Subject: Camera quadcopter for our survey and film crews

Hello,

We need a quadcopter drone with a stabilised camera for inspecting buildings and filming around them. We would take 120 a year. Our aim is about €7,000 each, and no more than €20,000 for tooling.

With battery and camera it should weigh no more than 3.2 kg at take-off. With the rotors turning it must fit in 1.0 m across by 0.85 m fore and aft. We want 12 minutes in hover. Crews fly to jobs with the packs in cabin baggage, so a pack may hold 100 Wh at most. It must suit our 22.2 V six-cell chargers.

The picture matters most. The lens should cover at least 80° on the diagonal. The camera must turn a full circle, look straight down and look 25° up. In hover, nothing of the craft may show when the camera looks level and straight ahead, nor when it looks 45° or more down in any direction. That clear view must be there within 6 seconds of take-off. The picture has to stay steady in gusts of 8 m/s between buildings.

It lands on level, firm ground at up to 0.4 m/s, and must then stand with the level camera at least 40 mm off the ground. We fly in dry weather only. People will lean on it: a hand pressing on one rotor hub with 46 N must not damage it.

For safety we want a stop switch on the body that can be reached from above the blades. Either that switch or the pilot's radio must stop every rotor.

How you make it, and who supplies what, is up to you.

Regards

## Design

**What the picture and the landing ask for**

1. *Conflict.* The camera must stand 40 mm off the ground, yet nothing may hang below it in flight. Fixed legs would show in the downward picture. Folding legs need their own drive and leave the rotors where they are. I lift the arms instead: down, they are the legs; up, they clear the view. One drive does both.

2. *Arm swing.* The arms are 132 mm long and swing 35° each way. Raised, the rotor hubs stand 178 mm above the lens axis, and the blades reach 246 mm ahead of the gimbal: 36° up. An 84° lens on a 4:3 sensor sees 28° up; a 94° lens would see 33° and leave only 3° for a lean. With the arms level the angle falls to 22°, and only 3° at the picture's sides keep the blade tips out.

3. *Upright rotors.* A plain hinged arm would tilt its rotors by 35° and lose 18% of their lift. Two rods under each arm, 40 mm below its pivots, make a parallelogram that keeps the boom upright. Each boom carries a rotor at both ends.

**Moving both arms and holding them**

4. *One screw.* A servo at each shoulder would have to hold up to 35 N × 0.132 m = 4.6 N m throughout the flight. One Tr8 × 2 screw moves both arms through a yoke and four links, and locks itself.
   - Force at full thrust and the worst angle, arms 18° down, ignoring the booms' weight: 70 N × 125.5 mm / 35.6 mm of nut travel per radian = 247 N.
   - The motor gives 0.2 N m × 30/22 × 2π / 2 mm × 35% = 300 N; I rate it at 290 N.
   - Travel of 52.6 mm at 11 mm/s takes 4.8 s.

   In line, screw, motor and end plates need 139 mm of height, and the hull has about 126 mm inside. So the motor stands beside the screw and drives it through spur gears.

5. *Landing load.* I size for 0.5 m/s. Four feet of 11 N/mm yield 5.5 mm and push with 240 N. They stand under the booms' legs, 280 mm apart fore and aft; under the bends, 118 mm apart, a push on a hub would rock the craft about 10° and bring turning blades to a hand. With the arms fully down, where the nut moves 31.8 mm per radian, that puts 240 × 108 / 31.8 = 815 N on the screw, which stands on a needle thrust bearing of 9.2 kN static rating. The arm's spigot, 14.9 mm outside and 8.1 mm inside, sees about 37 MPa at its dowel hole; its 7075-T6 aluminium yields at about 500. Oil dampers still the arms' bounce.

6. *Frame.* Two identical 5 mm plates of 7075 carry the shoulders and the rods. Each arm turns on two F688 bearings on a fixed 8 mm shaft. Hub, fork and boom are the same on both sides, turned half round, which suits 120 a year.

**Lift that answers gusts**

7. *Variable pitch.* Fixed blades, with neighbouring rotors of opposite hand, would be lighter and steer heading faster. But their lift changes only with rotor speed. With collective pitch, 20° of crank takes 0.07 s and gives over 2° of blade angle. Its mass adds to the miss listed below, which stays open. I give both rotors of a boom one hand, so a side needs only one kind of blade. The price is slow yaw, made by trading pitch against speed between the booms.

8. *Rotor drive.* Each three-bladed rotor, 329 mm across, sits directly on its motor. Hover needs 0.2 N m against 0.25 lasting and 0.38 peak. Four rotors at 17.5 N lift 70 N, nearly twice the weight.

9. *Pitch drive.* A servo under each motor turns a crank of 1.8 mm throw, which lifts a rod through the hollow shaft. The blades press down with 21 N in hover and 46 N at top speed: 0.04 and 0.08 N m, against 0.06 and 0.12. Each grip turns on two ball bearings, with a thrust bearing for the blade's pull, estimated at 0.5 kN.

10. *Boom.* A printed nylon shell gives the shape, and a 12 × 1 mm aluminium tube stiffens each leg. A 46 N push at the rotor, 148 mm from the tube's inner end, gives 77 MPa if the tube takes it all. A landing's 60 N on a foot, 75 mm from that end, gives 51 MPa; it bends the boom's middle with 6.4 N m, about 12 MPa in the slotted floor. The motor is screwed to an aluminium plate that reaches the open air and carries its heat away.

**Camera, current and stopping**

11. *Gimbal.* Three direct-drive motors of 0.04 N m turn pan, roll and tilt. A 0.12 kg camera 5 mm out of balance needs 0.006 N m. A slip ring takes the leads through the pan axis, and silicone dampers carry the whole gimbal.

12. *Battery.* Six cells at 22.2 V and 4.5 Ah hold 99.9 Wh. The pack slides in from the tail onto a blind-mating plug.

13. *Stop.* A latching button sits high on the starboard flank, 82 mm above the rotor hubs when landed. Button and radio both have to agree before the rotors' gate drivers get power.

14. *Cables.* One 5 mm harness a side runs through hub and arm, with slack at both pivots. The motor leads run inside the spars, coiled so that the controllers can be drawn out.

**Making 120 a year without costly tools**

- Shells, booms, pods, tray and covers: PA12, laser-sintered. Moulds for them would take the tooling budget; sintering also allows closed ducts and sleeves.
- Blades: glass-filled PA6, injection-moulded. At 720 of each hand a year, and needing to match, they alone earn tools.
- Frame plates and lift links: 7075, laser-cut, with reamed bores.
- Hubs, forks, grips and rings: 7075, milled or turned. Lift plates and most gimbal parts: 6061, mostly milled.
- Pins, pinion and pushrods: stainless 303, turned, with the pinion's teeth hobbed. Cranks: phosphor bronze.
- Bought: motors, servos, bearings, lead screw, dampers, slip ring, lens, battery and electronic modules.

**Building from the screw outward**

1. Build the lift on its base plate and add the rear frame plate.
2. Slide on shafts, arms and barrels; pin the links; fit the side covers; close with the front plate.
3. Hang the rods. Fit pods, spars, motors and controllers to the booms, and pin the booms on.
4. Stack the boards; fit belly, battery tray and gimbal.
5. Close the upper shell and tail, plugging in their leads on the way.
6. Fit the rotor heads, bolt on matched blades and track them by their links.

For service, the pack comes out behind two thumb screws. Four clipped pins hold each boom, whose harness must be drawn out with it, and one screw holds each controller drawer.

**Check against the brief**

- Take-off mass 3.2 kg: **missed**, about 3.65 kg estimated. Variable pitch and the lift drive are the main extras. Shells and frame must lose the 0.45 kg; if they fall short, fixed blades, with one rotor of each boom reversed to keep yaw control, can save only about 0.2 kg of it, at the cost of quick lift in gusts.
- 1.0 × 0.85 m: met; 0.89 × 0.75 m with the arms level, their widest.
- 12 minutes: **missed** with a safe reserve. 99.9 Wh / 466 W is 12.9 minutes to empty, so there is almost no reserve. The flight board lands the craft with 20% of the charge left, after 10.3 minutes. At 3.2 kg, 466 W × (3.2 / 3.65)^1.5 = 383 W would give 12.5 minutes, to be tested.
- 100 Wh and 22.2 V: met, 99.9 Wh from six cells. That the pack suits your chargers isn't shown: it has two blade sockets and no balance socket drawn, so a charging lead and the balancing must be settled from the chargers' data.
- Lens 80°: met, 84°.
- Camera movement: met up to a lean of 20°. Keeping 5° off the stops leaves ±325° pan, 110° down and 45° up. With a stop at 95°, straight down would have no spare angle, and any lean of the craft could put it out of reach. A hover in 8 m/s gusts must show that the craft leans less than 20°.
- Clear view ahead and 45° down: met in hover by calculation. Ahead, the blades stand 36° up against the picture's 28°. At 45° down, the picture's top edge points 17° below level, and the lens front, then 16 mm lower, looks out about level with the belly's lowest edge. Leaning forward more than about 8°, as in wind, brings blade tips into the top corners; a hover in 8 m/s wind must show whether that is enough. A level view to the side shows the arms.
- Clear within 6 s: met, 4.8 s.
- Steady in 8 m/s gusts: to be tested. Yaw is the weak axis; pan must hold the picture meanwhile.
- Landing at 0.4 m/s: to be tested; arm and screw hold by calculation for an even landing on four feet.
- Camera 40 mm clear: met, 46 mm standing.
- 46 N on a hub: to be tested. On the ground the craft stands firm: the hubs lie 70 mm beyond the feet, and only 35.8 N × 140 / 70, about 70 N, would rock it. The spar's 77 MPa stand against a yield of about 240 for 6061-T6; with the feet 18 mm inside the hub, the rods share only 46 N × 18 / 33 = 25 N. The boom's side, opened for the controllers, is the doubt; its stress must be worked out before release.
- Stop switch in reach from above the blades: met when landed, 82 mm above the hubs.
- Stop by switch or radio: to be tested; the circuit is laid out so that either cuts the power of the rotors' gate drivers.
- Dry weather: met; motors and vents are open.
- €7,000 and €20,000 tooling: not costed; quotes for the parts and the blade moulds are still needed to settle both. Sintered shells, parts shared between sides and moulds for blades only serve it.

The model that follows does not have the lighter shells and frame yet. They hold up its release to your crews.

design.py (build123d, millimetres) builds the pieces and their assembly, and ends with product, the parts list, where each made piece names the folder of its shop programs. Its other words: bodies: what moves as one, the first standing still; joins: how the copies of a body hold; joints: a tree, each at 0 in the pose drawn; stops: copies that meet at the end of a range; loops: pins that close a linkage; couples: gears, screws, belts and cables; followers: pushed along until they touch; cables: drawn only; order: each copy with the way it comes from, and how far; show: about six seconds of the product at work; pushed: stays until it is moved on; yearly: how many are made in a year; spec: the ratings, loads, sizes and flows of such a product; drives: what moves each axis; tools: tool points with their payload; balances: it walks, flies, swims or balances; unit: two parts of one bought reducer or screw. Part 1 of 5:

FILE: design.py
"""Camera quadcopter with lifting arms. The nose points to -y, port is +x; heights count from the shoulder axes."""

import functools
import math
from collections import defaultdict

from build123d import *


# ---- Main axes
SHOULDER_X, ARM, ROD_DROP = 95, 132, 40
ARM_UP, ARM_SWING = 16, 35  # as drawn; the swing each way from level
ROTOR_OUT, ROTOR_Y, MOTOR_DROP = 52, 210, 12  # the motor's seat, from the boom's pivot
GIMBAL_Y, GIMBAL_Z = -128, -61
ROTOR_ANGLES = {"port front": -9, "port rear": -40, "starboard front": -50, "starboard rear": -21}
# Both rotors of a boom have one hand. To yaw, one boom's rotors take more pitch at less speed and the other's less at more: equal lift, unequal drag
BLADE_PITCH = 18  # in hover; from 12 upward, more pitch at equal lift is more drag

# ---- Fuselage. Rows: y, then the corners (x, z) of roof, shoulder, waist and floor, then the wall's width in the section
WALL, SKIN, PARTING_Z, SEAM_GAP = 2, 0.9, 12, 1
NOSE_Y, STERN_Y = -133, 172
HULL = [(NOSE_Y, (24, 34.5), (25.5, 19), (25.5, 11), (22, 7), 2), (-107, (24.5, 42.5), (27.8, 25), (28, 11), (24.5, 7), 2.2),
        (-96, (25, 46), (30.8, 28), (31.5, 8), (27.5, 3), 3), (-83, (26.2, 51.3), (42.5, 33), (45.3, 6.5), (30, -11), 3.2),
        (-70, (27.5, 57), (45, 47), (48.7, -15.5), (30, -28.5), 2.9),
        (-52, (28.5, 61.5), (45, 51.5), (50, -41), (30, -49), 2.4), (0, (29, 70), (44, 60), (50.5, -45), (30, -51), 2),
        (30, (29, 74), (44, 64), (50.5, -42), (30, -49), 2), (64, (29, 77), (43.5, 67), (50, -30), (30, -41), 2),
        (84, (29, 77), (43, 67), (50, -21), (30, -33), 2), (112, (28, 76.2), (42, 66.5), (48, -9), (30, -21), 2.1),
        (STERN_Y, (25.5, 74.5), (38, 66), (44, 30), (29, 5), 2.1)]
KEEL = [(-122, (21, 12), (24.5, 6), (25, -72), (18, -78), 2), (-100, (22, 12), (28, 6), (28, -73), (20, -78), 2),
        (-84, (22, 6), (28, 0), (28, -73), (20, -78), 2), (-40, (22, -24), (28, -30), (27, -61), (20, -69), 2),
        (0, (22, -24), (28, -30), (26, -52), (19, -60), 2), (36, (20, -24), (26, -30), (24, -36), (17, -43), 2.1)]  # aft of the chin
ROOF = [(160, (24.5, 73.8), (36.5, 66), (36.5, 61), (33, 57.6), 2), (STERN_Y, (25.5, 74.5), (38, 66), (38, 61), (34, 57.6), 2),
        (252, (22, 72.2), (30, 65.5), (30, 60.5), (27, 57.6), 2)]
HOOD = [(28, 7), (36.5, 0), (43, -10), (49.5, -24), (54, -45), (53.5, -62), (52.5, -80)]  # radius about the pan axis, z
SEAM_TOP, SEAM_LOW = (80, 76), (112, -9)
POCKET = [(-69, -3, 6), (-49, -33.5, 4), (0, -39, 20), (30, -37.5, 20), (46.5, -33.5, 3), (46.5, 18, 6), (22, 56, 2), (-44, 47, 8), (-60, 30, 12)]  # round each shoulder: y, z
POCKET_X, POCKET_LEAN, POCKET_WALL, POCKET_BEVEL, PANEL_H = 43.6, 12, 1.6, 15, 1  # above the cover its floor leans inward
CHEEK_ROWS, CHEEK_BLEND, EDGE_BLEND = HULL[2:6], 3, 1.6
CHEEK_X, CHEEK_GAP = 31, 0.8  # the cheeks belong to the upper shell, and part from the hood along a groove
SIDE_PANEL, SIDE_SLOT, SIDE_MARK = [(1, 2, 1), (3, 12, 1), (15, 13.5, 1), (25, 2, 1)], ((-79, 18.5), (-74, 22)), (-68, -62.5, 39.5, 44)
ROOF_SLOTS = [((15.3, 14.5), (23, 2.5)), ((15.3, -62), (22.5, -50))]
SCOOP, SCOOP_X = [(-85, 51.5), (-93, 42.5), (-128, 36.2), (-128, 52)], (12.5, 24)
DISH_Y, DISH_Z, DISH_D = 57, 44, 24
FRONT_POST, REAR_POST, TRAY_POST, NOSE_POST = (19, -81), (40, 62), (36.5, 92), (16, -92)
HATCH = [(20, 110), (16, 223)]
HATCH_SCREWS_Y, BAY_Z, HATCH_POST = (124, 212), 59.6, 3
GRILLE = [(143, 62, 1), (168, 63, 1), (168, 38, 1), (150, 22, 1)]
ANTENNA_Y, ANTENNA_Z, MAST_LEAN, MAST_LENGTH, MAST_D, DOME_D = 28, 74, 28, 52, 2.5, 44
# Six cells of 58 x 122 x 6.6 hold 100 Wh at 355 Wh a litre; the case adds 1 all round, and 10 for its board and sockets
BATTERY, BATTERY_R, BATTERY_Y, BATTERY_Z, DOOR_SPIGOT = (60, 134, 42), 3, 32, 13, 2.5  # the door squeezes its pad by 30%
TRAY_WALL, TRAY_SCREW_X, TAIL_SCREW_X, TAIL_SCREW_Z, DOOR_SCREW_X, DOOR_SCREW_Z = 1.6, 25, 35, (28, 49), 37, 38.5
TRAY_SINK, TRAY_THREAD, TRAY_RAIL, HEADER = 0.5, 6.5, (3.6, 6), 3.8  # the screws' heads lie under the floor, clear of the pack; a rail stiffens each open wall
PLUG_Z, PLUG_EAR, POLE_X, POLE_L = 39, 13, 3.6, 8.5  # the poles lie 5 above the pack's middle
KEY_X, KEY_W, KEY_H, BAY_PLAY, BAY_FLARE = 17, 2.5, 2.5, 0.4, 1.3  # the rib that lets the pack in one way only
BUTTON_AT = (-44, 22, 47.5)  # high on the starboard flank, midway between the rotors and 80 above them when landed
VIDEO_AT, VIDEO_HOLES, FAN_AT, RANGER_AT = (0, -42, -58), (13.5, 14.5), (0, -66.5, -55), (0, -10, -57)
AERIAL, CHIN_AERIAL_AT = (9, 35), (-24.6, -70, -49)  # one stands in the chin, one lies across the belly's floor, 35 under the pack
# In-line connectors: the camera's stands behind the hood, those of the upper shell's two leads on the tray's sides
CAMERA_SOCKET_AT, SHELL_SOCKET_AT = (0, -78, 2), (107, 38)
LINE_PITCH, LINE_T, LINE_L, LINE_DEPTH, LINE_GRIP = 1.25, 4, 9, 5, 4
LINE_WAYS = {"Camera": 8, "Satellite": 4, "Button": 2}

# ---- Frame and shoulders
PLATE_Y, PLATE_T, PLATE_TOP = 39, 5, 10
CHEEK_TOP, CHEEK_LOW = 27.5, -17
CHEEK_HOLES, CHEEK_RIM = [(58.5, 14.5, 10), (67, -1, 15), (58.5, -11.5, 5)], 0.7
STACK_PITCH, STACK_Z, STANDOFF, BOARD_T = 30.5, -10.25, 8, 1.6  # 30.5 mm flight-board pattern
COVER_SCREW_X, COVER_SCREW_Z, BASE_SCREW_X, BELLY_SCREW = 38.8, (-12.5, 20), 20, (22.5, 22)
BARREL_D, HUB_W, SHAFT_D, BARREL_SCREW_Y, SPACER = 30, 24, 8, 30.5, 14
ROD_Y, ROD_D, ROD_END_D, ROD_END, ROD_THREAD, THREAD_RELIEF = 35.5, 5, 7, 34, 9, 1.5
TINE_Y, TINE_W, FORK_T, NECK_D, COLLAR_S, SPIGOT_D, SPIGOT_S, LOCK_S = 32.5, 10, 8, 20, 38, 15, 58, 52
FORK_HOLE_S, FORK_HOLE_D, FORK_W, FORK_H, COLLAR_D, COLLAR_END = 76, 11, 21, 18, 22, 46
COLLAR_TONGUE = (14, 5.5, 1.2)  # length, half width and height of the collar's run-out; flat on top
DOWEL_S = 42.5  # clocks the fork on its spigot
FORK_SLOPE = [(72, FORK_H / 2), (93, FORK_T / 2)]
FORK_POCKET, FORK_WEB = [(86.5, 12.3, 2.1), (119.5, 35, 2.1), (125.5, 35, 2.1), (125.5, 29.8, 2.1), (120.8, 29.8, 2.1), (106.3, 12.3, 2.1)], 2.5  # under each tine
PIN_D, PIN_HEAD, LEAD_IN, FLANGE = 4, (6, 1), 0.3, (18, 1.1)
DOWEL_PRESS = 0.02  # a pressed m6 dowel's hole is reamed so much under: 0.012 to 0.028 tight
BEARING_SEAT, TILT_BEARING_SEAT, END_FLOAT = 15.985, 6.99, 0.2  # N7 for rings of 16 and 7; the float keeps a pair from binding
CABLE_SLANT, CABLE_OFF, CABLE_BORE, HARNESS_HOLE, SLEEVE_SEAT = 25, 8.9, 8.1, (27.5, -6, 14), 6.1
HARNESS_D, CORE_D, HUB_SLEEVE_SEAT = 5, 2.2, 7.1  # two power cores side by side in a 0.3 jacket
COVER_FACE, COVER_TOP, COVER_WALL = 50.5, 36, 1.5
# The housing's steps. Rows: x, half width, top, radius of the upper corners
COVER_COLLAR, COVER_STEPS = [(COVER_FACE, 22, 32, 7), (55.5, 19.5, 25, 5.5)], [(61.5, 19.5, 25, 5.5), (66, 17.5, 22.5, 7)]
# An oil damper behind each cheek stills the arm's bounce. It stands between a lug of the cover and a bar through the hub's lever, and works between 32 and 45 long
SHOCK_AT, SHOCK_Y, SHOCK_D, SHOCK_SLEEVE, SHOCK_ROD, SHOCK_EYE = (52, -27.3), 34, 6.5, 22, (3.5, 26), (6.5, 4.6)
SHOCK_LUG_D, SHOCK_EARS, SHOCK_PIN_HEAD = 8, [(28, 31.3), (36.7, PLATE_Y)], (8, 3)
BAR_R, BAR_ANGLE, BAR_D = 19.5, 59, 5

# ---- Lift drive
LEVER, LEVER_W, LEVER_ANGLE, LINK, LINK_T, YOKE_PIN_X, YOKE_W, YOKE_H = 28, 9, 48, 68, 3, 28, 18, 10
YOKE_LOW, YOKE_HIGH, LOWER_BUFFER, UPPER_BUFFER = -3.7, 48.9, 6, 2
PILLAR_X, PILLAR_D, PILLAR_SEAT, BASE_T, BRIDGE_T, BRIDGE_W, NUT_PCD, LEAD = 17, 6, 3, 7, 6.5, 24, 15, 2
MODULE, PINION_TEETH, WHEEL_TEETH, GEAR_W, GEAR_HUB, BACKLASH = 1, 22, 30, 5, 6, 0.08
GEAR_HUB_D, PINION_BORE, WHEEL_BORE = 12, 4, 5
GEARMOTOR_SEAT, GEARMOTOR_PCD, LIMIT_SCREW_X = 4, 17, 6
# A landing pushes the screw down on a needle thrust bearing AXK 0515 between two washers AS 0515 (9.2 kN static); a bush under it takes the gears' side load
THRUST_D, THRUST_CAGE, THRUST_WASHER, THRUST_SEAT, SCREW_BUSH_D = 15, 2, 1, 15.2, 7
THRUST_H = THRUST_CAGE + 2 * THRUST_WASHER

# ---- Boom, from its pivot. A leg's places are counted from the rotor's axis inward
BOOM_X, BOOM_W, BOOM_TOP, BOOM_LOW, BEND_Y, LEG_RISE, LEG_TOP = 12, 32, -15.5, -35, 58, 9.5, 10.3
POD_STEP, POD_SEAM = 40, 52  # the seam lies 12 inside the step, so that the boom fits the powder bed
SPAR_D, SPAR_WALL, SPAR_UNDER, SPAR_END, SPAR_LENGTH = 12, 1, 8.3, 25, 126
PEG_X, PEG_AT, SEAM_AT = 10, 21.5, 27.5  # the pod's two dowels, and its seam, along the spar
LUG_FACE, LUG_LOW = 47.5, -44.5
# Four feet of 11 N/mm take a landing at 0.5 m/s in 5.5, with 240 N; the lugs then back them. They stand on posts under the legs, so far apart that 46 N on a hub does not rock the craft
FOOT_AT, FOOT_D, FOOT_SOLE_D, FOOT_H = (34, 140, -37), 15, 10, 13
UPPER_LUGS, LOWER_LUGS = [(18, 26.3), (38.7, LUG_FACE)], [(22, 32), (39, LUG_FACE)]  # 0.45 and 0.5 clear of bushes and rod ends
BAY_Y, CARRIER_Z, ESC_AT, ESC_SIZE, ESC_HOLE, CARRIER_SCREW = 46, -29.3, (11.5, 25), (22, 40), 17, (18, 0)
WINDOW_Y = 50.5  # the drawer's plugs and their leads reach 49.7; its face lies flush beyond the recess
BAY_H, CARRIER_T, NOTCH_W, NOTCH_H, HARNESS_SKEW = 9.3, 2.4, 11, 5.5, 52
PAD_AT, PAD_L, CAPACITOR_BAY = -7.7, 12, (-0.9, 14, 1.4)  # under a controller: its thermal pad, and from, to and depth of its capacitors' pocket

# ---- Pod and motor, from the motor's seat
MOTOR_D, MOTOR_H, MOTOR_PCD, BELL_PCD, BELL_SPOT = 30, 28, 19, 10.6, 0.5
STATOR_D, STATOR_H, STATOR_Z, MOTOR_BASE_D, MOTOR_BASE_H, MOTOR_BORE, CAN_T = 25, 19, 4, 26, 3.3, 2.7, 1.2
POD_H, POD_FLOOR, WELL_R, NOSE_TIP, LAMP_AT = 23, 1.8, 15.6, 28.5, (21.5, 8.5)
POD_SIDE = [(15.4, -POD_FLOOR), (17.4, 2, 4), (19.1, 18, 8), (16.9, POD_H, 0.6)]  # radius, z, rounding
MOTOR_PLATE_D, MOTOR_PLATE_T, PLATE_SPIGOT, VENT_D, SADDLE_W, SADDLE_Y = 29, 3, 24, 5, 10.4, (-15.5, 4.5)

# ---- Pitch drive: a servo in the pod's keel turns a crank, which lifts a rod through the motor's hollow shaft, and with it the ring
SERVO_D, SERVO_L, SERVO_Y, SERVO_Z, SERVO_SHAFT = 8, 33, -10.4, -5, (2, 5.4, 0.8)  # the shaft's diameter, length and flat
CRANK_D, CRANK_Y, CRANK_L, CRANK_THROW, CRANK_PIN, CRANK_SWING, CRANK_SCREW = 6, -1.6, 8.7, 1.8, (2, 2.5), 55, 6.2
PUSHROD_D, PUSHROD_FOOT, PUSHROD_SLOT, FIT, SERVO_SEAT = 2.5, 4.6, 2.06, 0.04, 8.04

# ---- Rotor head
ROTOR_MAST_D, MAST_POST_D, MAST_FOOT, MAST_SPIGOT, MAST_SLOT = 15, 4.2, 34.4, (6, 1.2), (2, 37.5, 46, 1.5)  # the slots' width, ends and depth
RING_D, RING_LOW, RING_T, RING_FLOOR, RING_PIN = 21, 29.7, 4.7, 3, 9
RING_RECESS, RING_SEAT, RING_LIP, POST_HOLE = ROTOR_MAST_D + 0.25, 5.05, 4.1, MAST_POST_D + 0.1  # the seat is for a bearing 682
HUB_Z, HUB_T, HUB_D, HUB_ARM, HUB_SEAT = 53, 7, 17, 11, 3
# Each grip feathers on a shoulder screw, on two ball bearings with a thrust bearing between them. Places along the blade
SPINDLE_D, SPINDLE_SEAT, SPINDLE_L, SPINDLE_THREAD, SPINDLE_HEAD = 4, 9.5, 13, 4.5, (6, 1.8)
GRIP_BEARING, GRIP_THRUST, GRIP_FLOAT = (7, 2.5, 0.3), (8, 3.5, 1), 0.05  # outside, width, and what the inner ring stands out; outside, height and washer
COLLAR_THREAD, COLLAR_RELIEF, COLLAR_FLATS = (9, 0.5), 0.9, 9
GRIP_ROOT, GRIP_D, GRIP_STEP, GRIP_FLATS = 12.6, 10.6, 17.5, 10.6
GRIP_NOSE = [(6.2, 24), (5.05, 33), (1.4, 42)]  # an arc
HORN, HORN_D, HORN_BORE, HORN_T, HORN_BACK, HORN_FACE, HORN_LEAD = 15, 14.5, 11.6, 4.6, 21, 23.5, 0.2
LINK_PLANE, BALL_D, EYE_D, EYE_W, LINK_THREAD = 6, 3.2, 4.4, 2.2, 3.6
SLOT_FLOOR = 24.4  # lets a blade swing forward, into line with its pull
BLADE_ROOT, BLADE_BOLT, ROOT_T, SLOT_W, BOLT_SEAT, BOLT_SHANK, BOLT_L = 25.5, 31.5, 3.44, 3.5, 4.8, 6.5, 10
BLADE_BOSS, BLADE_BOSS_D = 46, 6
HAND_TAB = (22, 31, -11.5, -8.5)  # strikes the horn if the blade is of the other hand, or turned over
# Rows: radius, leading edge, trailing edge, thickness, rise, twist
BLADE = [(BLADE_ROOT, 9.3, -9, 2.8, 0, 0), (37, 8.3, -14, 2.9, 0, 0), (44, 7.7, -19.5, 3, 0, 0), (57, 6.7, -30.3, 3, 0, 0),
         (65, 6, -31, 2.9, 0.4, -0.5), (74, 5.3, -31, 2.8, 0.8, -1.2), (104, 2.9, -25, 2.4, 1.7, -3.2), (125, 1.3, -23, 2.1, 2.2, -4.6),
         (149.5, -0.7, -23.5, 1.8, 2.7, -6), (160, -1.2, -22.5, 1.7, 11, -6), (163.5, -2.5, -17.5, 1.5, 13.7, -6)]

# ---- Gimbal and camera
CAMERA_W, CAMERA_H, CAMERA_D, BEZEL_T, FIN_PITCH, BEZEL_SCREW, EYE_AT = 51, 36, 41, 3, 5.5, (22.3, 11.6), (-16.6, 9.8)
GIMBAL_MOTOR_D, GIMBAL_MOTOR_H, GIMBAL_PCD, GIMBAL_BORE = 26, 12, 12, 7
SLIP_D, SLIP_L, SLIP_FLANGE, SLIP_STUB = 6.5, 13.5, (8, 2), (4.9, 4)  # the slip ring in the pan motor's shaft
FORK_IN, FORK_ARM, FORK_BACK, FORK_BACK_T, PAN_BACK_T, PAN_SEAT, PAN_DECK, PAN_EXIT = 26, 3, 28, 4, 3, 6.5, 52, 55.5
LENS_RING_D, NOSE_BEVEL, CAP_BEVEL, CAP_NOTCH = 29, 2.5, 3.2, (14, -136)
GLASS_D, GLASS_T, GLASS_SEAT = 21, 1.1, 5.7  # leaves the lens 0.9, nearly two turns, to be focused forward
SENSOR_Y, SENSOR_SCREW_Z, SENSOR_THREAD = 15.5, 9, 2.8
NOSE_FRONT, NOSE_W, NOSE_SPLIT, NOSE_TOP, NOSE_SCREW, RIB_PITCH = -155, 48, 26, 33.5, (15, -147.5), 4.8
PAN_HUB_D = 19.4
TONGUE_Z, TONGUE_T, DAMPER_X, DAMPER_Y, DAMPER_H, DAMPER_PLATE_T = 9, 2.5, 17, (-9, 23), 7, 2  # the dampers stand about the gimbal's mass
# End stops, pan's through a lost-motion ring
PAN_RANGE, ROLL_RANGE, TILT_RANGE = [-330, 330], [-45, 45], [-50, 115]  # tilt has 20 degrees to spare each way for the craft's lean
PAN_NECK_D, PAN_NECK_H, PAN_DOG_Z, PAN_STOP_R, STOP_LUG, ROLL_STOP_R = 17, 2.4, 2.3, 15.5, (10.4, 17, 2), 15.6
TILT_STOP_R, TILT_STOP_AT, TILT_GROOVE, TILT_GROOVE_W, TILT_GROOVE_DEPTH = 9.2, 32.5, 80.5, 2.6, 2


def cosd(angle):
    return math.cos(math.radians(angle))


def sind(angle):
    return math.sin(math.radians(angle))


def polar(radius, angle):
    return radius * cosd(angle), radius * sind(angle)


# ---- Places that follow from the sizes
PIVOT_X, PIVOT_Z = SHOULDER_X + ARM * cosd(ARM_UP), ARM * sind(ARM_UP)
LEVER_PIN = polar(LEVER, 180 + LEVER_ANGLE)
BAR_AT = polar(BAR_R, 180 + BAR_ANGLE)
SHOCK_TIP = (SHOULDER_X - BAR_R * cosd(BAR_ANGLE + ARM_UP), -BAR_R * sind(BAR_ANGLE + ARM_UP))
SHOCK_L = math.dist(SHOCK_AT, SHOCK_TIP)
TIP_X, TIP_Z = SHOULDER_X - LEVER * cosd(LEVER_ANGLE + ARM_UP), -LEVER * sind(LEVER_ANGLE + ARM_UP)
YOKE_Z = TIP_Z + math.sqrt(LINK**2 - (TIP_X - YOKE_PIN_X) ** 2)
BASE_TOP = YOKE_LOW - YOKE_H / 2 - LOWER_BUFFER
BRIDGE_Z = YOKE_HIGH + YOKE_H / 2 + 1 + UPPER_BUFFER
SCREW_SPAN = BRIDGE_Z - BASE_TOP
GEAR_CENTRES = MODULE * (PINION_TEETH + WHEEL_TEETH) / 2
GEAR_Z = BASE_TOP - BASE_T - 2.5
SWEEP = math.degrees(math.atan2(ROTOR_OUT - BOOM_X, ROTOR_Y - BEND_Y))
RING_Z = RING_LOW + RING_T / 2
LINK_REACH = (HORN * cosd(BLADE_PITCH) - RING_PIN, HUB_Z + HORN * sind(BLADE_PITCH) - RING_Z)
PITCH_LINK = math.hypot(*LINK_REACH)
HOVER = CAMERA_H / 2 - GIMBAL_Z  # in flight, the camera is its lowest point

ADD, CUT, KEEP = Mode.ADD, Mode.SUBTRACT, Mode.INTERSECT
X, Y, Z = Vector(1, 0, 0), Vector(0, 1, 0), Vector(0, 0, 1)
SIGNS = (1, -1)
PITCHES = {1.6: 0.35, 2: 0.4, 2.5: 0.45, 3: 0.5, 4: 0.7}
TAP_DRILL = {1.6: 1.25, 2: 1.6, 2.5: 2.05, 3: 2.5, 4: 3.3}


# ================================================================ Features


def outline(points):
    """A sketch through corners (u, v) or (u, v, radius)."""
    with BuildSketch() as sketch:
        Polygon(*[p[:2] for p in (points if signed_area(points) > 0 else points[::-1])], align=None)
        for u, v, radius in (p for p in points if len(p) > 2):
            fillet(sketch.vertices().sort_by_distance((u, v, 0))[0], radius)
    return sketch.sketch


def signed_area(points):
    return sum(a[0] * b[1] - b[0] * a[1] for a, b in zip(points, [*points[1:], points[0]])) / 2


def both(points):
    """The corners of one half, and their mirror image across u = 0."""
    return [*points, *[(-p[0], *p[1:]) for p in points[::-1]]]


def corners(u, v):
    return [(a * u, b * v) for a in SIGNS for b in SIGNS]


def oblong(u0, u1, v0, v1, radius=0):
    return [(u, v, radius) if radius else (u, v) for u, v in ((u0, v0), (u1, v0), (u1, v1), (u0, v1))]


def slot(a, b, width):
    with BuildSketch() as sketch:
        SlotCenterPoint(((a[0] + b[0]) / 2, (a[1] + b[1]) / 2), b, width)
    return sketch.sketch


def flatted(d, across, radius):
    """A circle with two flats along u, its four corners rounded."""
    with BuildSketch() as sketch:
        Circle(d / 2)
        Rectangle(d + 1, across, mode=KEEP)
        fillet([v for v in sketch.vertices() if abs(v.Y) > 0.001], radius)
    return sketch.sketch


def prism(axis, a, b, shape, mode=ADD, at=Location()):
    """Extrudes corners or a sketch along an axis from a to b; (u, v) are the two other coordinates in their order."""
    plane = {"X": Plane.YZ.offset(min(a, b)), "Y": Plane.XZ.offset(-max(a, b)), "Z": Plane.XY.offset(min(a, b))}[axis]
    sketch = outline(shape) if isinstance(shape, list) else shape
    extrude(at * plane.location * sketch, abs(b - a), mode=mode)


def funnel(y0, y1, opening, flare, radius=0):
    """Cuts a lead-in along y: the opening (x0, x1, z0, z1) at y0, wider all round at y1."""
    x0, x1, z0, z1 = opening
    rims = [Plane.XZ.offset(-y).location * outline(oblong(x0 - by, x1 + by, z0 - by, z1 + by, radius and radius + by / 2)) for y, by in ((y0, 0), (y1, flare))]
    loft(rims, mode=CUT)


def aim(point, way, side=None):
    """The place whose z axis points along way."""
    return Plane(origin=point, z_dir=way, x_dir=side).location


def pegs(points, way, d, length, mode=ADD, at=Location()):
    with Locations(*[at * aim(p, way) for p in points]):
        Cylinder(d / 2, length, align=(Align.CENTER, Align.CENTER, Align.MIN), mode=mode)


def holes(points, way, d, depth, at=Location()):
    pegs(points, way, d, depth, CUT, at)


def tapped(points, way, d, depth):
    """Blind threads, drilled two pitches deeper."""
    holes(points, way, d, depth)
    holes(points, way, TAP_DRILL[d], depth + 2 * PITCHES[d])


def seats(points, way, d, depth):
    """Fitting bores with a lead-in."""
    for p in points:
        turned([(0, 0), (d / 2 + LEAD_IN, 0), (d / 2, LEAD_IN), (d / 2, depth), (0, depth)], CUT, aim(p, way))


def countersinks(points, way, d, outside):
    for p in points:
        turned([(0, 0), (outside / 2, 0), (d / 2, (outside - d) / 2), (0, (outside - d) / 2)], CUT, aim(p, way))


def turned(profile, mode=ADD, at=Location()):
    """Revolves corners (r, z) about z."""
    revolve(at * Plane.XZ.location * outline(profile), Axis.Z.located(at), mode=mode)


def lathe_piece(profile):
    with BuildPart() as piece:
        turned(profile)
    return piece.part


def circle_of(d, count, first=0):
    return [polar(d / 2, first + k * 360 / count) for k in range(count)]


def inset(points, by):
    """A convex outline with every side moved inward."""
    turn, out = math.copysign(1, signed_area(points)), []
    for a, p, b in zip([points[-1], *points], points, [*points[1:], points[0]]):
        n, m = [Vector(s[1] - e[1], e[0] - s[0]).normalized() * turn for s, e in ((a, p), (p, b))]
        q = Vector(*p) + (n + m) * (by / (1 + n.dot(m)))
        out.append((q.X, q.Y))
    return out


def section(points, place, blend=0):
    """A loft's section upright at place, its corners blended over that length of each side."""
    spots = [Vector(u, 0, v) for u, v in points]
    if not blend:
        return place * Wire.make_polygon(spots)
    ways = [(b - a).normalized() for a, b in zip(spots, [*spots[1:], spots[0]])]
    edges = []
    for k, p in enumerate(spots):
        edges.append(Edge.make_tangent_arc(p - ways[k - 1] * blend, ways[k - 1], p + ways[k] * blend))
        edges.append(Edge.make_line(p + ways[k] * blend, spots[(k + 1) % len(spots)] - ways[k] * blend))
    return place * Wire(edges)


def faceted(rows, depth=0, ends=(0, 0)):
    """A body through rows; depth takes that share of the wall off all round, and ends move its first and last row."""
    shifts, blends = [ends[0], *[0] * (len(rows) - 2), ends[1]], [CHEEK_BLEND if r in CHEEK_ROWS else EDGE_BLEND for r in rows]
    return Solid.make_loft([section(inset(both(list(r[1:5])), depth * r[5]), Pos(0, r[0] + s, 0), blend * (depth < 1)) for r, s, blend in zip(rows, shifts, blends)], ruled=True)


def roof_z(y):
    rows = [*HULL, ROOF[-1]]
    a, b = next((a, b) for a, b in zip(rows, rows[1:]) if a[0] <= y <= b[0])
    return a[1][1] + (b[1][1] - a[1][1]) * (y - a[0]) / (b[0] - a[0])


def seam_y(z):
    return SEAM_TOP[0] + (SEAM_LOW[0] - SEAM_TOP[0]) * (z - SEAM_TOP[1]) / (SEAM_LOW[1] - SEAM_TOP[1])


def pair(x, y, z):
    return [(x, y, z), (-x, y, z)]


# ================================================================ Fuselage

SWITCH = aim(BUTTON_AT, -X, Y)
BATTERY_BAY = (-BATTERY[0] / 2 - BAY_PLAY, BATTERY[0] / 2 + BAY_PLAY, BATTERY_Z, BATTERY_Z + BATTERY[2] + 0.5)
TRAY_SIDE, TRAY_SCREWS = BATTERY_BAY[1] + TRAY_WALL, pair(TRAY_SCREW_X, PLATE_Y + PLATE_T / 2, BATTERY_Z - TRAY_SINK)
FLOOR_FROM, FLOOR_TO = [Vector(0, row[0], row[4][1] + row[5]) for row in HULL[9:11]]
AERIALS = [aim((FLOOR_FROM + FLOOR_TO) / 2, X.cross(FLOOR_TO - FLOOR_FROM), FLOOR_TO - FLOOR_FROM), aim(CHIN_AERIAL_AT, X, -Y)]
LINE_PLACES = {"Camera": Pos(CAMERA_SOCKET_AT) * Pos(0, LINE_T / 2, 0),
               **{name: Pos(s * (TRAY_SIDE + LINE_T / 2), *SHELL_SOCKET_AT) * Rot(0, 0, -90 * s) for name, s in (("Satellite", 1), ("Button", -1))}}
GRILLE_FACE = [(36, 20), (47.5, 20), (47, 40), (43, 64), (36, 64)]
FOOT_WAY, DISH_WAY = 2.6, (3.8, 0)
MAST = Pos(0, ANTENNA_Y - 4.2, ANTENNA_Z + 11) * Rot(-MAST_LEAN, 0, 0)
DOME = Pos((MAST * Pos(0, 0, MAST_LENGTH)).position + Z * 4)


def hood(extra):
    """The room that the gimbal sweeps under the nose."""
    rim = [(r + extra, z + extra * (k < 3)) for k, (r, z) in enumerate(HOOD)]
    with BuildPart() as swept:
        with BuildSketch(Plane.XZ.offset(-GIMBAL_Y)):
            with BuildLine():
                Spline(*rim)
                Polyline(rim[-1], (0, rim[-1][1]), (0, rim[0][1]), rim[0])
            make_face()
        revolve(axis=Axis((0, GIMBAL_Y, 0), Z))
    return swept.part


def side_pocket(wall=0):
    """The deep pocket round the port shoulder, with the wall behind it if one is given."""
    levels = [(x, (x - POCKET_X) * math.tan(math.radians(POCKET_BEVEL)) + wall) for x in (POCKET_X - 7, POCKET_X + 9)]
    rims = [Plane.YZ.offset(x).location * outline([(*p, corner[2] + by + 1) for p, corner in zip(inset([c[:2] for c in POCKET], 0.5 - by), POCKET)]) for x, by in levels]
    slope = Pos(POCKET_X - wall, 0, COVER_TOP + 0.5) * Rot(0, -POCKET_LEAN, 0) * Plane.YZ.location
    with BuildPart() as pocket:
        loft(rims, ruled=True)
        prism("Y", -90, 60, [(30, -50), (POCKET_X - wall, -50), (POCKET_X - wall, COVER_TOP + 0.5), (POCKET_X - wall - 30 * sind(POCKET_LEAN), COVER_TOP + 0.5 + 30 * cosd(POCKET_LEAN)), (30, 70)], CUT)
        if not wall:
            prism("Z", 0, PANEL_H, SIDE_PANEL, CUT, slope)
    return pocket.part


def skin_marks():
    """The shallow recesses of roof and sides."""
    with BuildPart() as marks:
        for s in SIGNS:
            prism("X", s * 40, s * 55, oblong(*SIDE_MARK, 1))
            prism("X", s * 40, s * 55, slot(*SIDE_SLOT, 2.4))
            for a, b in ROOF_SLOTS:
                prism("Z", 52, 80, slot((s * a[0], a[1]), (s * b[0], b[1]), 3.2))
        add(faceted(HULL, SKIN / WALL), mode=CUT)
    return marks.part


def both_sides(shape):
    return [shape, shape.mirror(Plane.YZ)]


def fuselage_room():
    """The hollow, less the posts, ribs and pads that stand in it."""
    with BuildPart() as room:
        add(faceted(HULL, 1, (-1, -WALL)))
        add(faceted(KEEL, 1, (WALL, -WALL)))
        add(faceted(ROOF, 1, (-1, -WALL)))
        add([hood(WALL), *both_sides(side_pocket(POCKET_WALL))], mode=CUT)
        for s in SIGNS:
            prism("X", s * (SCOOP_X[0] - WALL), s * (SCOOP_X[1] + WALL), inset(SCOOP, -WALL), CUT)
            holes([(s * 40.5, DISH_Y, DISH_Z)], X * s, DISH_D + 3, 10)
            prism("Z", PARTING_Z, PARTING_Z + 12, slot((s * REAR_POST[0], REAR_POST[1]), (s * 52, REAR_POST[1]), 8), CUT)
            prism("X", s * 38.5, s * 50, inset([p[:2] for p in GRILLE], -1.6), CUT)
        holes(pair(*FRONT_POST, -50), Z, 9, 110)
        holes(pair(*REAR_POST, PARTING_Z), -Z, 8, 57)
        holes(pair(*NOSE_POST, TONGUE_Z), -Z, 7, 40)
        holes(pair(*TRAY_POST, PLATE_TOP), -Z, 7, 50)
        holes([(x, y, BASE_TOP - BASE_T) for x, y in corners(*BELLY_SCREW)], -Z, 8.6, 50)
        holes([(x, y + VIDEO_AT[1], VIDEO_AT[2]) for x, y in corners(*VIDEO_HOLES)], -Z, 5.5, 16)
        holes(pair(DOOR_SCREW_X, STERN_Y - 5, DOOR_SCREW_Z), Y, 8, 5)
        prism("X", -30, CHIN_AERIAL_AT[0], oblong(-5, 5, -18, 18), CUT, Pos(0, *CHIN_AERIAL_AT[1:]))
        prism("Y", -1.6, 0, both([(7, LINE_L), (7, -4), (2, -26)]), CUT, Pos(CAMERA_SOCKET_AT))
        prism("X", -0.8, 0.8, [(-1, 6), (-1, -24), (-14, -4)], CUT, Pos(CAMERA_SOCKET_AT))
        for y in (-36, 20, 48):
            prism("Y", y, y + 1.4, oblong(-50, 50, roof_z(y) - 5.5, 80), CUT)
        prism("Z", ANTENNA_Z - 8, 80, oblong(-5.5, 5.5, ANTENNA_Y - 6, ANTENNA_Y + 6), CUT)
        prism("Z", -80, -50, oblong(-14.5, 14.5, FAN_AT[1] - 9, FAN_AT[1] + 6.6), CUT)
        prism("Z", -80, RANGER_AT[2], oblong(-13, 13, RANGER_AT[1] - 9, RANGER_AT[1] + 9), CUT)
        prism("Z", BAY_Z - WALL, 80, inset(both(HATCH), -1), CUT)
    return room.part


@functools.cache
def fuselage():
    """Upper shell, belly and tail as one skin."""
    with BuildPart() as skin:
        add(faceted(HULL))
        add(faceted(KEEL))
        add(faceted(ROOF))
        for s in SIGNS:
            prism("X", s * 43, s * 50.2, [(seam_y(-12.5) + SEAM_GAP / 2, -12.5), (STERN_Y - 0.5, 26, 1), (STERN_Y - 0.5, 33, 1), (seam_y(-6) + SEAM_GAP / 2, -6)])
        add(hood(0), mode=CUT)
        add(fuselage_room(), mode=CUT)
        add([skin_marks(), *both_sides(side_pocket())], mode=CUT)
        for s in SIGNS:
            prism("X", s * SCOOP_X[0], s * SCOOP_X[1], SCOOP, CUT)
            turned([(0, 0), (DISH_D / 2 - 2.5, 0), (DISH_D / 2 + 2, 5), (0, 5)], CUT, aim((s * 42.5, DISH_Y, DISH_Z), X * s))
            prism("X", s * 36, s * 55, both([(PLATE_Y + PLATE_T + 0.3, CHEEK_LOW - 0.3), (PLATE_Y + PLATE_T + 0.3, CHEEK_TOP + 0.4), (PLATE_Y + 0.2, CHEEK_TOP + 0.4), (30.2, COVER_TOP + 0.3)]), CUT)
        holes(pair(*FRONT_POST, PARTING_Z + 3), Z, 6.4, 50)
        holes(pair(*FRONT_POST, PARTING_Z), Z, 3.2, 4)
        holes(pair(*FRONT_POST, PARTING_Z), -Z, 2.3, 9)
        holes(pair(*REAR_POST, PARTING_Z - 3), -Z, 6, 60)
        holes(pair(*REAR_POST, PARTING_Z), -Z, 3.2, 4)
        holes(pair(*REAR_POST, PARTING_Z), Z, 2.3, 9)
    return skin.part


def upper_side(gap):
    """All that lies on the upper shell's side of the parting: the roof, the cheeks, and the flanks down to the waist."""
    edge, waist = PLATE_Y + PLATE_T - gap / 4 + 0.3, [(row[0], row[3][1] + 3.5 - gap / 4) for row in HULL[5:11]]
    with BuildPart() as side:
        prism("X", -60, 60, oblong(NOSE_Y - 1, STERN_Y, PARTING_Z, 90))
        for s in SIGNS:
            prism("X", s * (CHEEK_X - gap), s * 60, oblong(NOSE_Y - 1, waist[0][0] + gap / 4, -90, PARTING_Z))
            prism("X", s * 38, s * 60, [(waist[0][0], PARTING_Z), waist[0], (-edge, waist[0][1]), (-edge, PARTING_Z)])
            prism("X", s * 38, s * 60, [(edge, PARTING_Z), (edge, waist[3][1]), *waist[3:], (waist[-1][0], PARTING_Z)])
        for post in (REAR_POST, TRAY_POST):
            holes(pair(*post, PARTING_Z), -Z, 9, 57)
    return side.part


def make_upper_shell():
    with BuildPart() as shell:
        add(fuselage())
        add(upper_side(0), mode=KEEP)
        prism("X", -60, 60, [(NOSE_Y - 1, -90), (seam_y(-90), -90), (seam_y(90), 90), (NOSE_Y - 1, 90)], KEEP)
        prism("Z", ANTENNA_Z - 6, 80, oblong(-2.5, 2.5, ANTENNA_Y - 3.8, ANTENNA_Y + 4.8), CUT)
        holes([(0, ANTENNA_Y + FOOT_WAY, ANTENNA_Z - 10)], Z, 4, 6)
        # Seat of the arming button
        pegs([(0, 0, 0)], -Z, 20.4, 6, at=SWITCH)
        holes([(0, 0, -WALL)], -Z, 17.2, 8, SWITCH)
        holes([(0, 0, 0)], -Z, 12.2, 4, SWITCH)
        holes([(0, 0, 0)], Z, 15, 4, SWITCH)
    return shell.part


def make_belly():
    with BuildPart() as shell:
        add(fuselage())
        prism("X", -60, 60, [(NOSE_Y - 1, PARTING_Z), (seam_y(PARTING_Z), PARTING_Z), (seam_y(-90), -90), (NOSE_Y - 1, -90)], KEEP)
        add(upper_side(CHEEK_GAP), mode=CUT)
        prism("Z", 0, PARTING_Z, oblong(-21, 21, NOSE_Y - 5, GIMBAL_Y + 16, 2), CUT)
        prism("Z", TONGUE_Z - 3, PARTING_Z, oblong(-21, 21, GIMBAL_Y, GIMBAL_Y + DAMPER_Y[1] + 4, 2), CUT)
        holes(pair(*NOSE_POST, TONGUE_Z), -Z, 2.3, 8.5)
        holes(pair(*TRAY_POST, PLATE_TOP), -Z, 2.3, 9)
        seats = [(x, y, BASE_TOP - BASE_T) for x, y in corners(*BELLY_SCREW)]
        holes(seats, -Z, 3.4, 4)
        holes([Vector(p) - Z * 3 for p in seats], -Z, 6.2, 60)
        holes([(x, y + VIDEO_AT[1], VIDEO_AT[2]) for x, y in corners(*VIDEO_HOLES)], -Z, 1.75, 6.5)
        # Fan pocket with its air way and intake slots, window of the downward sensor
        prism("Z", FAN_AT[2] - 12.5, -40, oblong(-12.6, 12.6, FAN_AT[1] - 5.1, FAN_AT[1] + 5.1), CUT)
        holes([(0, FAN_AT[1] - 6, FAN_AT[2])], Y, 22, 14)
        for k in range(-2, 3):
            prism("Y", FAN_AT[1] - 12, FAN_AT[1] - 5, oblong(4.4 * k - 1.3, 4.4 * k + 1.3, FAN_AT[2] - 10, FAN_AT[2] + 10, 1), CUT)
        prism("Z", -80, RANGER_AT[2], oblong(-9.2, 9.2, RANGER_AT[1] - 5.2, RANGER_AT[1] + 5.2, 2), CUT)
    return shell.part


def make_tail():
    with BuildPart() as shell:
        add(fuselage())
        prism("X", -60, 60, [(seam_y(90) + SEAM_GAP, 90), (seam_y(-90) + SEAM_GAP, -90), (260, -90), (260, 90)], KEEP)
        # A tongue under the roof, and one on each side, slide into the upper shell
        prism("X", -20, 20, [(75, 72.7), (92, 72.7), (92, 75.5), (84, 75.5), (84, 74.6), (75, 74.6)])
        for s in SIGNS:
            prism("Z", 38, 50, [(s * x, y) for x, y in ((40.4, 88), (40.4, 104), (43.2, 104), (43.2, 97), (42.1, 97), (42.1, 88))])
            prism("X", s * 30, s * 55, inset([p[:2] for p in GRILLE], -0.1), CUT)
        add(hatch_plate(-0.35, 1), mode=CUT)
        prism("Z", BAY_Z, 80, inset(both(HATCH), 1.5), CUT)
        pegs([(0, y, BAY_Z) for y in HATCH_SCREWS_Y], Z, 8, HATCH_POST)
        holes([(0, y, 50) for y in HATCH_SCREWS_Y], Z, 2.5, 14)
        holes([(0, y, BAY_Z + HATCH_POST - WALL) for y in HATCH_SCREWS_Y], -Z, 5, 6)
        holes([(0, HATCH_SCREWS_Y[0], 0)], -Z, 6, 30)
        prism("Y", HATCH[0][1] - 3, HATCH[0][1] + 3, oblong(-13, 13, BAY_Z, BAY_Z + 5), CUT)
        prism("Y", STERN_Y - 3, STERN_Y, oblong(*[v + by for v, by in zip(BATTERY_BAY, (-0.3, 0.3, -0.3, 0.3))], BATTERY_R), CUT)
        funnel(STERN_Y - WALL, STERN_Y, BATTERY_BAY, BAY_FLARE, BATTERY_R)
        holes([p for z in TAIL_SCREW_Z for p in pair(TAIL_SCREW_X, STERN_Y, z)], -Y, 3.2, 3)
        holes(pair(DOOR_SCREW_X, STERN_Y, DOOR_SCREW_Z), -Y, 4, 6)
    return shell.part


def hatch_plate(shrink, proud=0):
    front, rear = HATCH[0][1], HATCH[1][1]
    fall = (roof_z(rear) - roof_z(front)) / (rear - front)
    with BuildPart() as plate:
        prism("Z", 60, 80, inset(both(HATCH), shrink))
        prism("X", -30, 30, [(y, roof_z(front) + fall * (y - front) + dz) for y, dz in ((100, -1.8), (230, -1.8), (230, proud), (100, proud))], KEEP)
    return plate.part


def make_hatch():
    with BuildPart() as hatch:
        add(hatch_plate(0.25))
        for y in HATCH_SCREWS_Y:
            pegs([(0, y, BAY_Z + HATCH_POST)], Z, 6, roof_z(y) - BAY_Z - HATCH_POST - 1)
            holes([(0, y, BAY_Z + HATCH_POST)], Z, 1.75, 7)
    return hatch.part


def make_port_grille():
    with BuildPart() as grille:
        prism("X", 38.5, 50, GRILLE)
        prism("Y", 140, 170, GRILLE_FACE, KEEP)
        for k in range(8):
            z = 59.5 - 3.4 * k
            prism("X", 36, 50, oblong(146.5 + 0.55 * k, 165.5 - 4 * max(k - 5, 0), z - 1.7, z), CUT)
    return grille.part


def make_starboard_grille():
    return mirror(make_port_grille(), Plane.YZ)

def make_battery_tray():
    """Closed to a tube where it carries the tail."""
    half, end, top = BATTERY_BAY[1], STERN_Y - WALL, BATTERY_BAY[3]
    front, rear = TRAY_SCREWS[0][1], TRAY_POST[1]
    with BuildPart() as tray:
        prism("Y", BATTERY_Y - 2.5, end, both([(TRAY_SIDE, BATTERY_Z - 2, BATTERY_R + TRAY_WALL), (TRAY_SIDE, top)]))
        prism("Y", rear - 16, end, oblong(-TRAY_SIDE, TRAY_SIDE, top, top + TRAY_WALL))
        prism("Z", top, top + TRAY_WALL, oblong(-half + 1, half - 1, front, rear - 6.5, 12), CUT)
        for y, foot, wide, rise in ((front, TRAY_SIDE, half + 4, 0), (rear, TRAY_POST[0] + 4, TRAY_POST[0] + 3.5, HEADER)):
            for s in SIGNS:
                prism("Y", y + s * 4, y + s * 6.5, both([(wide, PLATE_TOP), (wide, PLATE_TOP + 8), (half + TRAY_RAIL[0], top + rise)]))
                prism("Z", PLATE_TOP, BATTERY_Z, oblong(s * 18, s * foot, y - 7, y + 7, 2))
        for s in SIGNS:
            prism("X", s * half, s * (half + TRAY_RAIL[0]), [(front + 4, top - TRAY_RAIL[1]), (rear - 4, top - TRAY_RAIL[1]), (rear - 4, top + TRAY_WALL), (rear - 16, top + TRAY_WALL),
                                                             (rear - 26, top), (front + 4, top)])
            prism("X", s * (half - 1), s * (half + TRAY_RAIL[0]), [(rear - 16, top + TRAY_WALL), (rear - 6, top + TRAY_WALL), (rear - 6, top + HEADER)])
            for z in TAIL_SCREW_Z:
                prism("Z", z - 3, z + 3, [(s * x, y) for x, y in ((half, end - 36), (TRAY_SIDE, end - 36), (TAIL_SCREW_X + 3, end - 10), (TAIL_SCREW_X + 3, end), (half, end))])
            prism("Y", end - 8, end, oblong(s * half, s * (half + 2.3), BATTERY_Z + 5, top))
        prism("Y", BATTERY_Y, end, both([(half, BATTERY_Z, BATTERY_R), (half, top)]), CUT)
        funnel(end - 2, end, BATTERY_BAY, 0.8, BATTERY_R)
        prism("X", KEY_X - KEY_W / 2, KEY_X + KEY_W / 2, oblong(BATTERY_Y, end - 2, BATTERY_Z, BATTERY_Z + KEY_H))
        for s in SIGNS:
            prism("Z", BATTERY_Z, top - 1, [(KEY_X + s * x, end - y) for x, y in ((0.5, 2), (KEY_W / 2, 2), (KEY_W / 2, 4))], CUT)
        # Windows, which let the pack's heat out
        prism("X", -40, 40, oblong(56, 78, BATTERY_Z + 11, top - 11, 8), CUT)
        prism("Z", 0, top, oblong(-19, KEY_X - 4, 54, 80, 8), CUT)
        holes([(-40, 122, BATTERY_Z + BATTERY[2] / 2)], X, 16, 80)
        holes([(-40, 146, DOOR_SCREW_Z)], X, 12, 80)
        holes([(0, y, 0) for y in (HATCH_SCREWS_Y[0] - 4, 146)], Z, 20, 60)
        prism("Y", BATTERY_Y - 3, BATTERY_Y, oblong(-24, 24, BATTERY_Z + 6, PLUG_Z - 11, 4), CUT)
        pegs(pair(PLUG_EAR, BATTERY_Y - 2.5, PLUG_Z), -Y, 6, 4.5)
        holes(pair(PLUG_EAR, BATTERY_Y - 7, PLUG_Z), Y, 1.75, 6)
        prism("Y", BATTERY_Y - 3, BATTERY_Y, oblong(-9.2, 9.2, PLUG_Z - 5.2, PLUG_Z + 5.2), CUT)
        holes(TRAY_SCREWS + pair(*TRAY_POST, BATTERY_Z), -Z, 3.4, 4)
        holes(TRAY_SCREWS, Z, 6.75, TRAY_SINK + BATTERY_R)
        countersinks(TRAY_SCREWS, -Z, 3.4, 6.75)
        holes([p for z in TAIL_SCREW_Z for p in pair(TAIL_SCREW_X, end, z)], -Y, 2.3, 8.8)
    return tray.part


def make_battery_door():
    half = BATTERY[0] / 2
    with BuildPart() as door:
        prism("Y", 0, 2.5, oblong(-half - 2, half + 2, BATTERY_Z - 3, BATTERY_Z + BATTERY[2] + 2, 5))
        prism("Y", 0, 2.5, slot((-DOOR_SCREW_X, DOOR_SCREW_Z), (DOOR_SCREW_X, DOOR_SCREW_Z), 10))
        prism("Y", -DOOR_SPIGOT, 0, oblong(-half, half, BATTERY_Z + 0.4, BATTERY_Z + BATTERY[2], BATTERY_R))
        for s in SIGNS:
            prism("Y", -DOOR_SPIGOT, 0, oblong(s * 21, s * (half - 2), BATTERY_Z + 2.4, BATTERY_Z + BATTERY[2] - 2, 2), CUT)
        holes(pair(DOOR_SCREW_X, 0, DOOR_SCREW_Z), Y, 3.3, 3)
    return door.part


def make_antenna_foot():
    with BuildPart() as foot:
        prism("Z", -6, 1, oblong(-2.4, 2.4, -3.7, 4.7))
        prism("Y", -6.2, 4.7, both([(2.4, 0.6), (3.7, 5, 1), (3.3, 17, 1)]))
        holes([(0, 0, 0)], Z, MAST_D + 0.1, 15, Pos(0, -ANTENNA_Y, -ANTENNA_Z) * MAST)
        holes([(0, FOOT_WAY, 19)], -Z, 2.4, 26)
    return foot.part


def make_antenna_mast():
    with BuildPart() as mast:
        pegs([(0, 0, 0)], Z, MAST_D, MAST_LENGTH)
    return mast.part


def make_antenna_dish():
    with BuildPart() as dish:
        turned([(0, -9), (4.5, -9), (6, -5), (14, -4.5), (DOME_D / 2, -0.9), (DOME_D / 2, 0), (0, 0)])
        prism("Z", -3, 0, oblong(-9.3, 9.3, -9.3, 9.3), CUT)
        holes([(0, 0, MAST_LENGTH)], -Z, MAST_D + 0.1, 15, DOME.inverse() * MAST)
        holes([(*DISH_WAY, 0)], -Z, 2.4, 12)
    return dish.part


def make_antenna_dome():
    with BuildPart() as dome:
        with BuildSketch(Plane.XZ):
            with BuildLine():
                TangentArc((0, 3.8), (DOME_D / 2 - 3, 1.8), tangent=(1, 0))
                Polyline((DOME_D / 2 - 3, 1.8), (DOME_D / 2, 0.5), (DOME_D / 2, 0), (0, 0), (0, 3.8))
            make_face()
        revolve(axis=Axis.Z)
        prism("Z", 0, 1.6, oblong(-9.3, 9.3, -9.3, 9.3), CUT)
    return dome.part


# ================================================================ Frame, shoulders and arms

STACK = [(x, z + STACK_Z) for x, z in corners(STACK_PITCH / 2, STACK_PITCH / 2)]
BASE_SCREW_Z = BASE_TOP - BASE_T / 2
CABLE_WAY, CABLE_DEPTH, CABLE_SPOT = Vector(cosd(CABLE_SLANT), 0, -sind(CABLE_SLANT)), 33, 8
CABLE_MOUTH = Vector(sind(CABLE_SLANT), 0, cosd(CABLE_SLANT)) * CABLE_OFF - CABLE_WAY * 15
BARREL_L = PLATE_Y - HUB_W / 2 - 0.5
WEB_Z = SPACER - 0.5
SHAFT_L = 2 * (PLATE_Y + PLATE_T) - 0.4
STRUT_BAR_L = 2 * (PLATE_Y + PLATE_T - 12)
BARREL_SCREW = BARREL_SCREW_Y - HUB_W / 2 - 0.5
# Diameter, length, thread and its depth
SHOULDER_SHAFT, STRUT_BAR, PILLAR = (SHAFT_D, SHAFT_L, 4, 10), (6, STRUT_BAR_L, 3, 8), (PILLAR_D, SCREW_SPAN + 2 * PILLAR_SEAT, 3, 8)
ROD_L = ARM - 2 * (ROD_END - ROD_THREAD)
LINK_PIN_GRIP, BOOM_PIN_GRIP = YOKE_W + 2 * LINK_T + 0.8, LUG_FACE - PIN_HEAD[1] - UPPER_LUGS[0][0] + 0.3
SHOCK_PIN_GRIP, BAR_SHOULDER, BAR_GRIP = SHOCK_EARS[1][1] - SHOCK_EARS[0][0] + 0.3, SHOCK_Y - SHOCK_EYE[1] / 2 - 0.2, SHOCK_EYE[1] + 0.3
BARREL_WEB_HOLES = (7.5, circle_of(17.8, 6)[1:])  # the sixth place is the screw's

BARREL = [(13.5, 0), (14.4, 0), (15, 0.6), (15, BARREL_L - 0.3), (14.7, BARREL_L), (13.5, BARREL_L), (13.5, BARREL_L - 4), (4.05, BARREL_L - 4), (4.05, WEB_Z), (13.5, WEB_Z)]
SHOULDER_SPACER = [(4.05, 0), (5, 0), (5, SPACER), (4.05, SPACER)]
SHOULDER_CAP = [(2.25, 0), (15.5, 0), (15.5, 0.8), (12.3, 5), (9.5, 5), (9.5, 1.5), (2.25, 1.5)]
CAP_PLUG = [(4.5, 0), (9.2, 0), (9.45, 0.5), (9.45, 2), (7.3, 2), (7.3, 2.7), (8.3, 2.7), (8.3, 3.3), (8, 3.6), (0, 3.6), (0, 2.5), (4.5, 2.5)]  # grooved for a pry blade
ROD_END_BODY = [(0, -3.8), (2.5, -3.8), (3.5, -2.8), (3.5, ROD_END - 0.5), (3, ROD_END), (0, ROD_END)]


def clip_end(grip):
    """A pin's shank below z = 0, grooved for an E-clip DIN 6799 3.2."""
    shank = PIN_D / 2 - 0.02
    return [(shank, 0), (shank, -grip), (1.6, -grip), (1.6, -grip - 0.7), (shank, -grip - 0.7), (shank, -grip - 1.6), (1.6, -grip - 2), (0, -grip - 2)]


def clip_pin(grip, head=PIN_HEAD):
    rim, high = head[0] / 2, head[1]
    return [(0, high), (rim - 0.3, high), (rim, high - 0.3), (rim, 0), *clip_end(grip)]


def make_cross_plate():
    """Bulkhead, both cheeks and their rod struts in one."""
    with BuildPart() as plate:
        prism("Y", 0, PLATE_T, both([(35.5, PLATE_TOP, 3), (35.5, CHEEK_TOP, 3), (48, CHEEK_TOP, 6), (SHOULDER_X + 3.8, 15.5), (SHOULDER_X + 10, -10), (SHOULDER_X + 4.9, -ROD_DROP - 0.9),
                                     (SHOULDER_X - 4.8, -ROD_DROP - 1.3), (SHOULDER_X - 11.5, CHEEK_LOW, 3), (25, CHEEK_LOW, 3), (20, -30, 4),
                                     (11, -30, 2), (8, -22.5, 3)]))
        pegs(pair(SHOULDER_X, 0, 0), Y, 32, PLATE_T)
        pegs(pair(SHOULDER_X, 0, -ROD_DROP), Y, 10, PLATE_T)
        for s in SIGNS:
            prism("Y", 0, PLATE_T, [(s * (SHOULDER_X + x), z, 1.6) for x, z in ((-6.3, -21), (5.5, -18.5), (2.4, -32), (-2.6, -32))], CUT)
        prism("Y", 0, PLATE_T, oblong(-10.5, 10.5, -13, 4, 4), CUT)
        seats(pair(SHOULDER_X, 0, 0), Y, SHAFT_D, PLATE_T)
        seats(pair(SHOULDER_X, 0, -ROD_DROP), Y, PIN_D, PLATE_T)
        for x, z, d in [*CHEEK_HOLES, HARNESS_HOLE, (BASE_SCREW_X, BASE_SCREW_Z, 3.4), *[(COVER_SCREW_X, z, 3.2) for z in COVER_SCREW_Z]]:
            holes(pair(x, 0, z), Y, d, PLATE_T)
        holes([(x, 0, z) for x, z in STACK], Y, 3, PLATE_T)
        for x, z, d in CHEEK_HOLES:
            for y, way in ((0, Y), (PLATE_T, -Y)):
                countersinks(pair(x, y, z), way, d, d + 2 * CHEEK_RIM)
        tapped(pair(TRAY_SCREW_X, PLATE_T / 2, PLATE_TOP), -Z, 3, TRAY_THREAD)
    return plate.part


def cover_section(x, half, top, radius, wall=0):
    return Plane.YZ.offset(x).location * outline(both([(half - wall, CHEEK_LOW), (half - wall, top - wall, radius - wall)]))


def cover_body(wall):
    """Plate, sloping collar and two rounded steps; with a wall, the hollow in them."""
    with BuildPart() as body:
        prism("X", POCKET_X, COVER_FACE - wall, both([(PLATE_Y - wall, CHEEK_LOW), (PLATE_Y - wall, CHEEK_TOP - wall / 2), (30 - wall / 2, COVER_TOP - wall, 2)]))
        if not wall:
            chamfer([e for e in body.edges().group_by(Axis.X)[-1] if e.center().Z > CHEEK_TOP], 1)
        loft([cover_section(x - wall, *rest, wall) for x, *rest in COVER_COLLAR], ruled=True)
        for (start, *_), (x, *rest), round_off in zip([COVER_COLLAR[1], *COVER_STEPS], COVER_STEPS, (1.8, 4)):
            extrude(cover_section(start - wall, *rest, wall), x - start)
            fillet([e for e in body.edges().group_by(Axis.X)[-1] if e.center().Z > CHEEK_LOW + 1], round_off - wall)
    return body.part


def make_shoulder_cover():
    """Closes the fuselage's side between the cheeks, houses the lift links, and carries the dampers' lugs."""
    (x, z), r = SHOCK_AT, SHOCK_LUG_D / 2
    with BuildPart() as cover:
        add(cover_body(0))
        add(cover_body(COVER_WALL), mode=CUT)
        for s in SIGNS:
            prism("Y", s * SHOCK_EARS[0][0], s * PLATE_Y, oblong(COVER_SCREW_X - 3.5, COVER_FACE - 1, CHEEK_LOW, COVER_SCREW_Z[0] + 3.5))
            prism("Y", s * SHOCK_EARS[0][0], s * PLATE_Y, slot((COVER_SCREW_X, COVER_SCREW_Z[1]), (COVER_FACE - 4, COVER_SCREW_Z[1]), 7))
            for a, b in SHOCK_EARS:
                prism("Y", s * a, s * b, [(45, CHEEK_LOW), (COVER_FACE, CHEEK_LOW), (x + r * cosd(30), z + r * sind(30)), (x - r * cosd(15), z - r * sind(15))])
                pegs([(x, s * a, z)], Y * s, SHOCK_LUG_D, b - a)
            holes([(COVER_SCREW_X, s * PLATE_Y, z) for z in COVER_SCREW_Z], -Y * s, 2.3, 9)
        holes([(x, -PLATE_Y, z)], Y, PIN_D + 0.1, 2 * PLATE_Y)
        # Lever, links and harness come out low in the outer face
        prism("X", 60, 70, both([(15, CHEEK_LOW), (15, 6.5, 2), (4, 6.5, 1), (4, 11, 3)]), CUT)
    return cover.part


def make_damper_bar():
    with BuildPart() as bar:
        turned([(0, BAR_SHOULDER), (BAR_D / 2, BAR_SHOULDER), (BAR_D / 2, 0), *clip_end(BAR_GRIP)], at=Pos(0, 0, -BAR_SHOULDER))
        mirror(about=Plane.XY)
    return bar.part


def make_barrel():
    with BuildPart() as barrel:
        turned(BARREL)
        holes([(0, 0, BARREL_SCREW)], X, 4, BARREL_D / 2)
        holes([(x, y, 0) for x, y in BARREL_WEB_HOLES[1]], Z, BARREL_WEB_HOLES[0], BARREL_L)
    return barrel.part


def tapped_bar(d, length, thread, depth):
    with BuildPart() as bar:
        turned([(0, 0), (d / 2 - LEAD_IN, 0), (d / 2, LEAD_IN), (d / 2, length - LEAD_IN), (d / 2 - LEAD_IN, length), (0, length)])
        tapped([(0, 0, 0)], Z, thread, depth)
        tapped([(0, 0, length)], -Z, thread, depth)
    return bar.part


def make_shoulder_shaft():
    return tapped_bar(*SHOULDER_SHAFT)


def make_strut_bar():
    return tapped_bar(*STRUT_BAR)


def make_pillar():
    return tapped_bar(*PILLAR)


def make_shoulder_spacer():
    return lathe_piece(SHOULDER_SPACER)


def make_shoulder_cap():
    return lathe_piece(SHOULDER_CAP)


def make_cap_plug():
    return lathe_piece(CAP_PLUG)


def make_link_pin():
    return lathe_piece(clip_pin(LINK_PIN_GRIP))


def make_boom_pin():
    return lathe_piece(clip_pin(BOOM_PIN_GRIP))


def make_damper_pin():
    return lathe_piece(clip_pin(SHOCK_PIN_GRIP, SHOCK_PIN_HEAD))
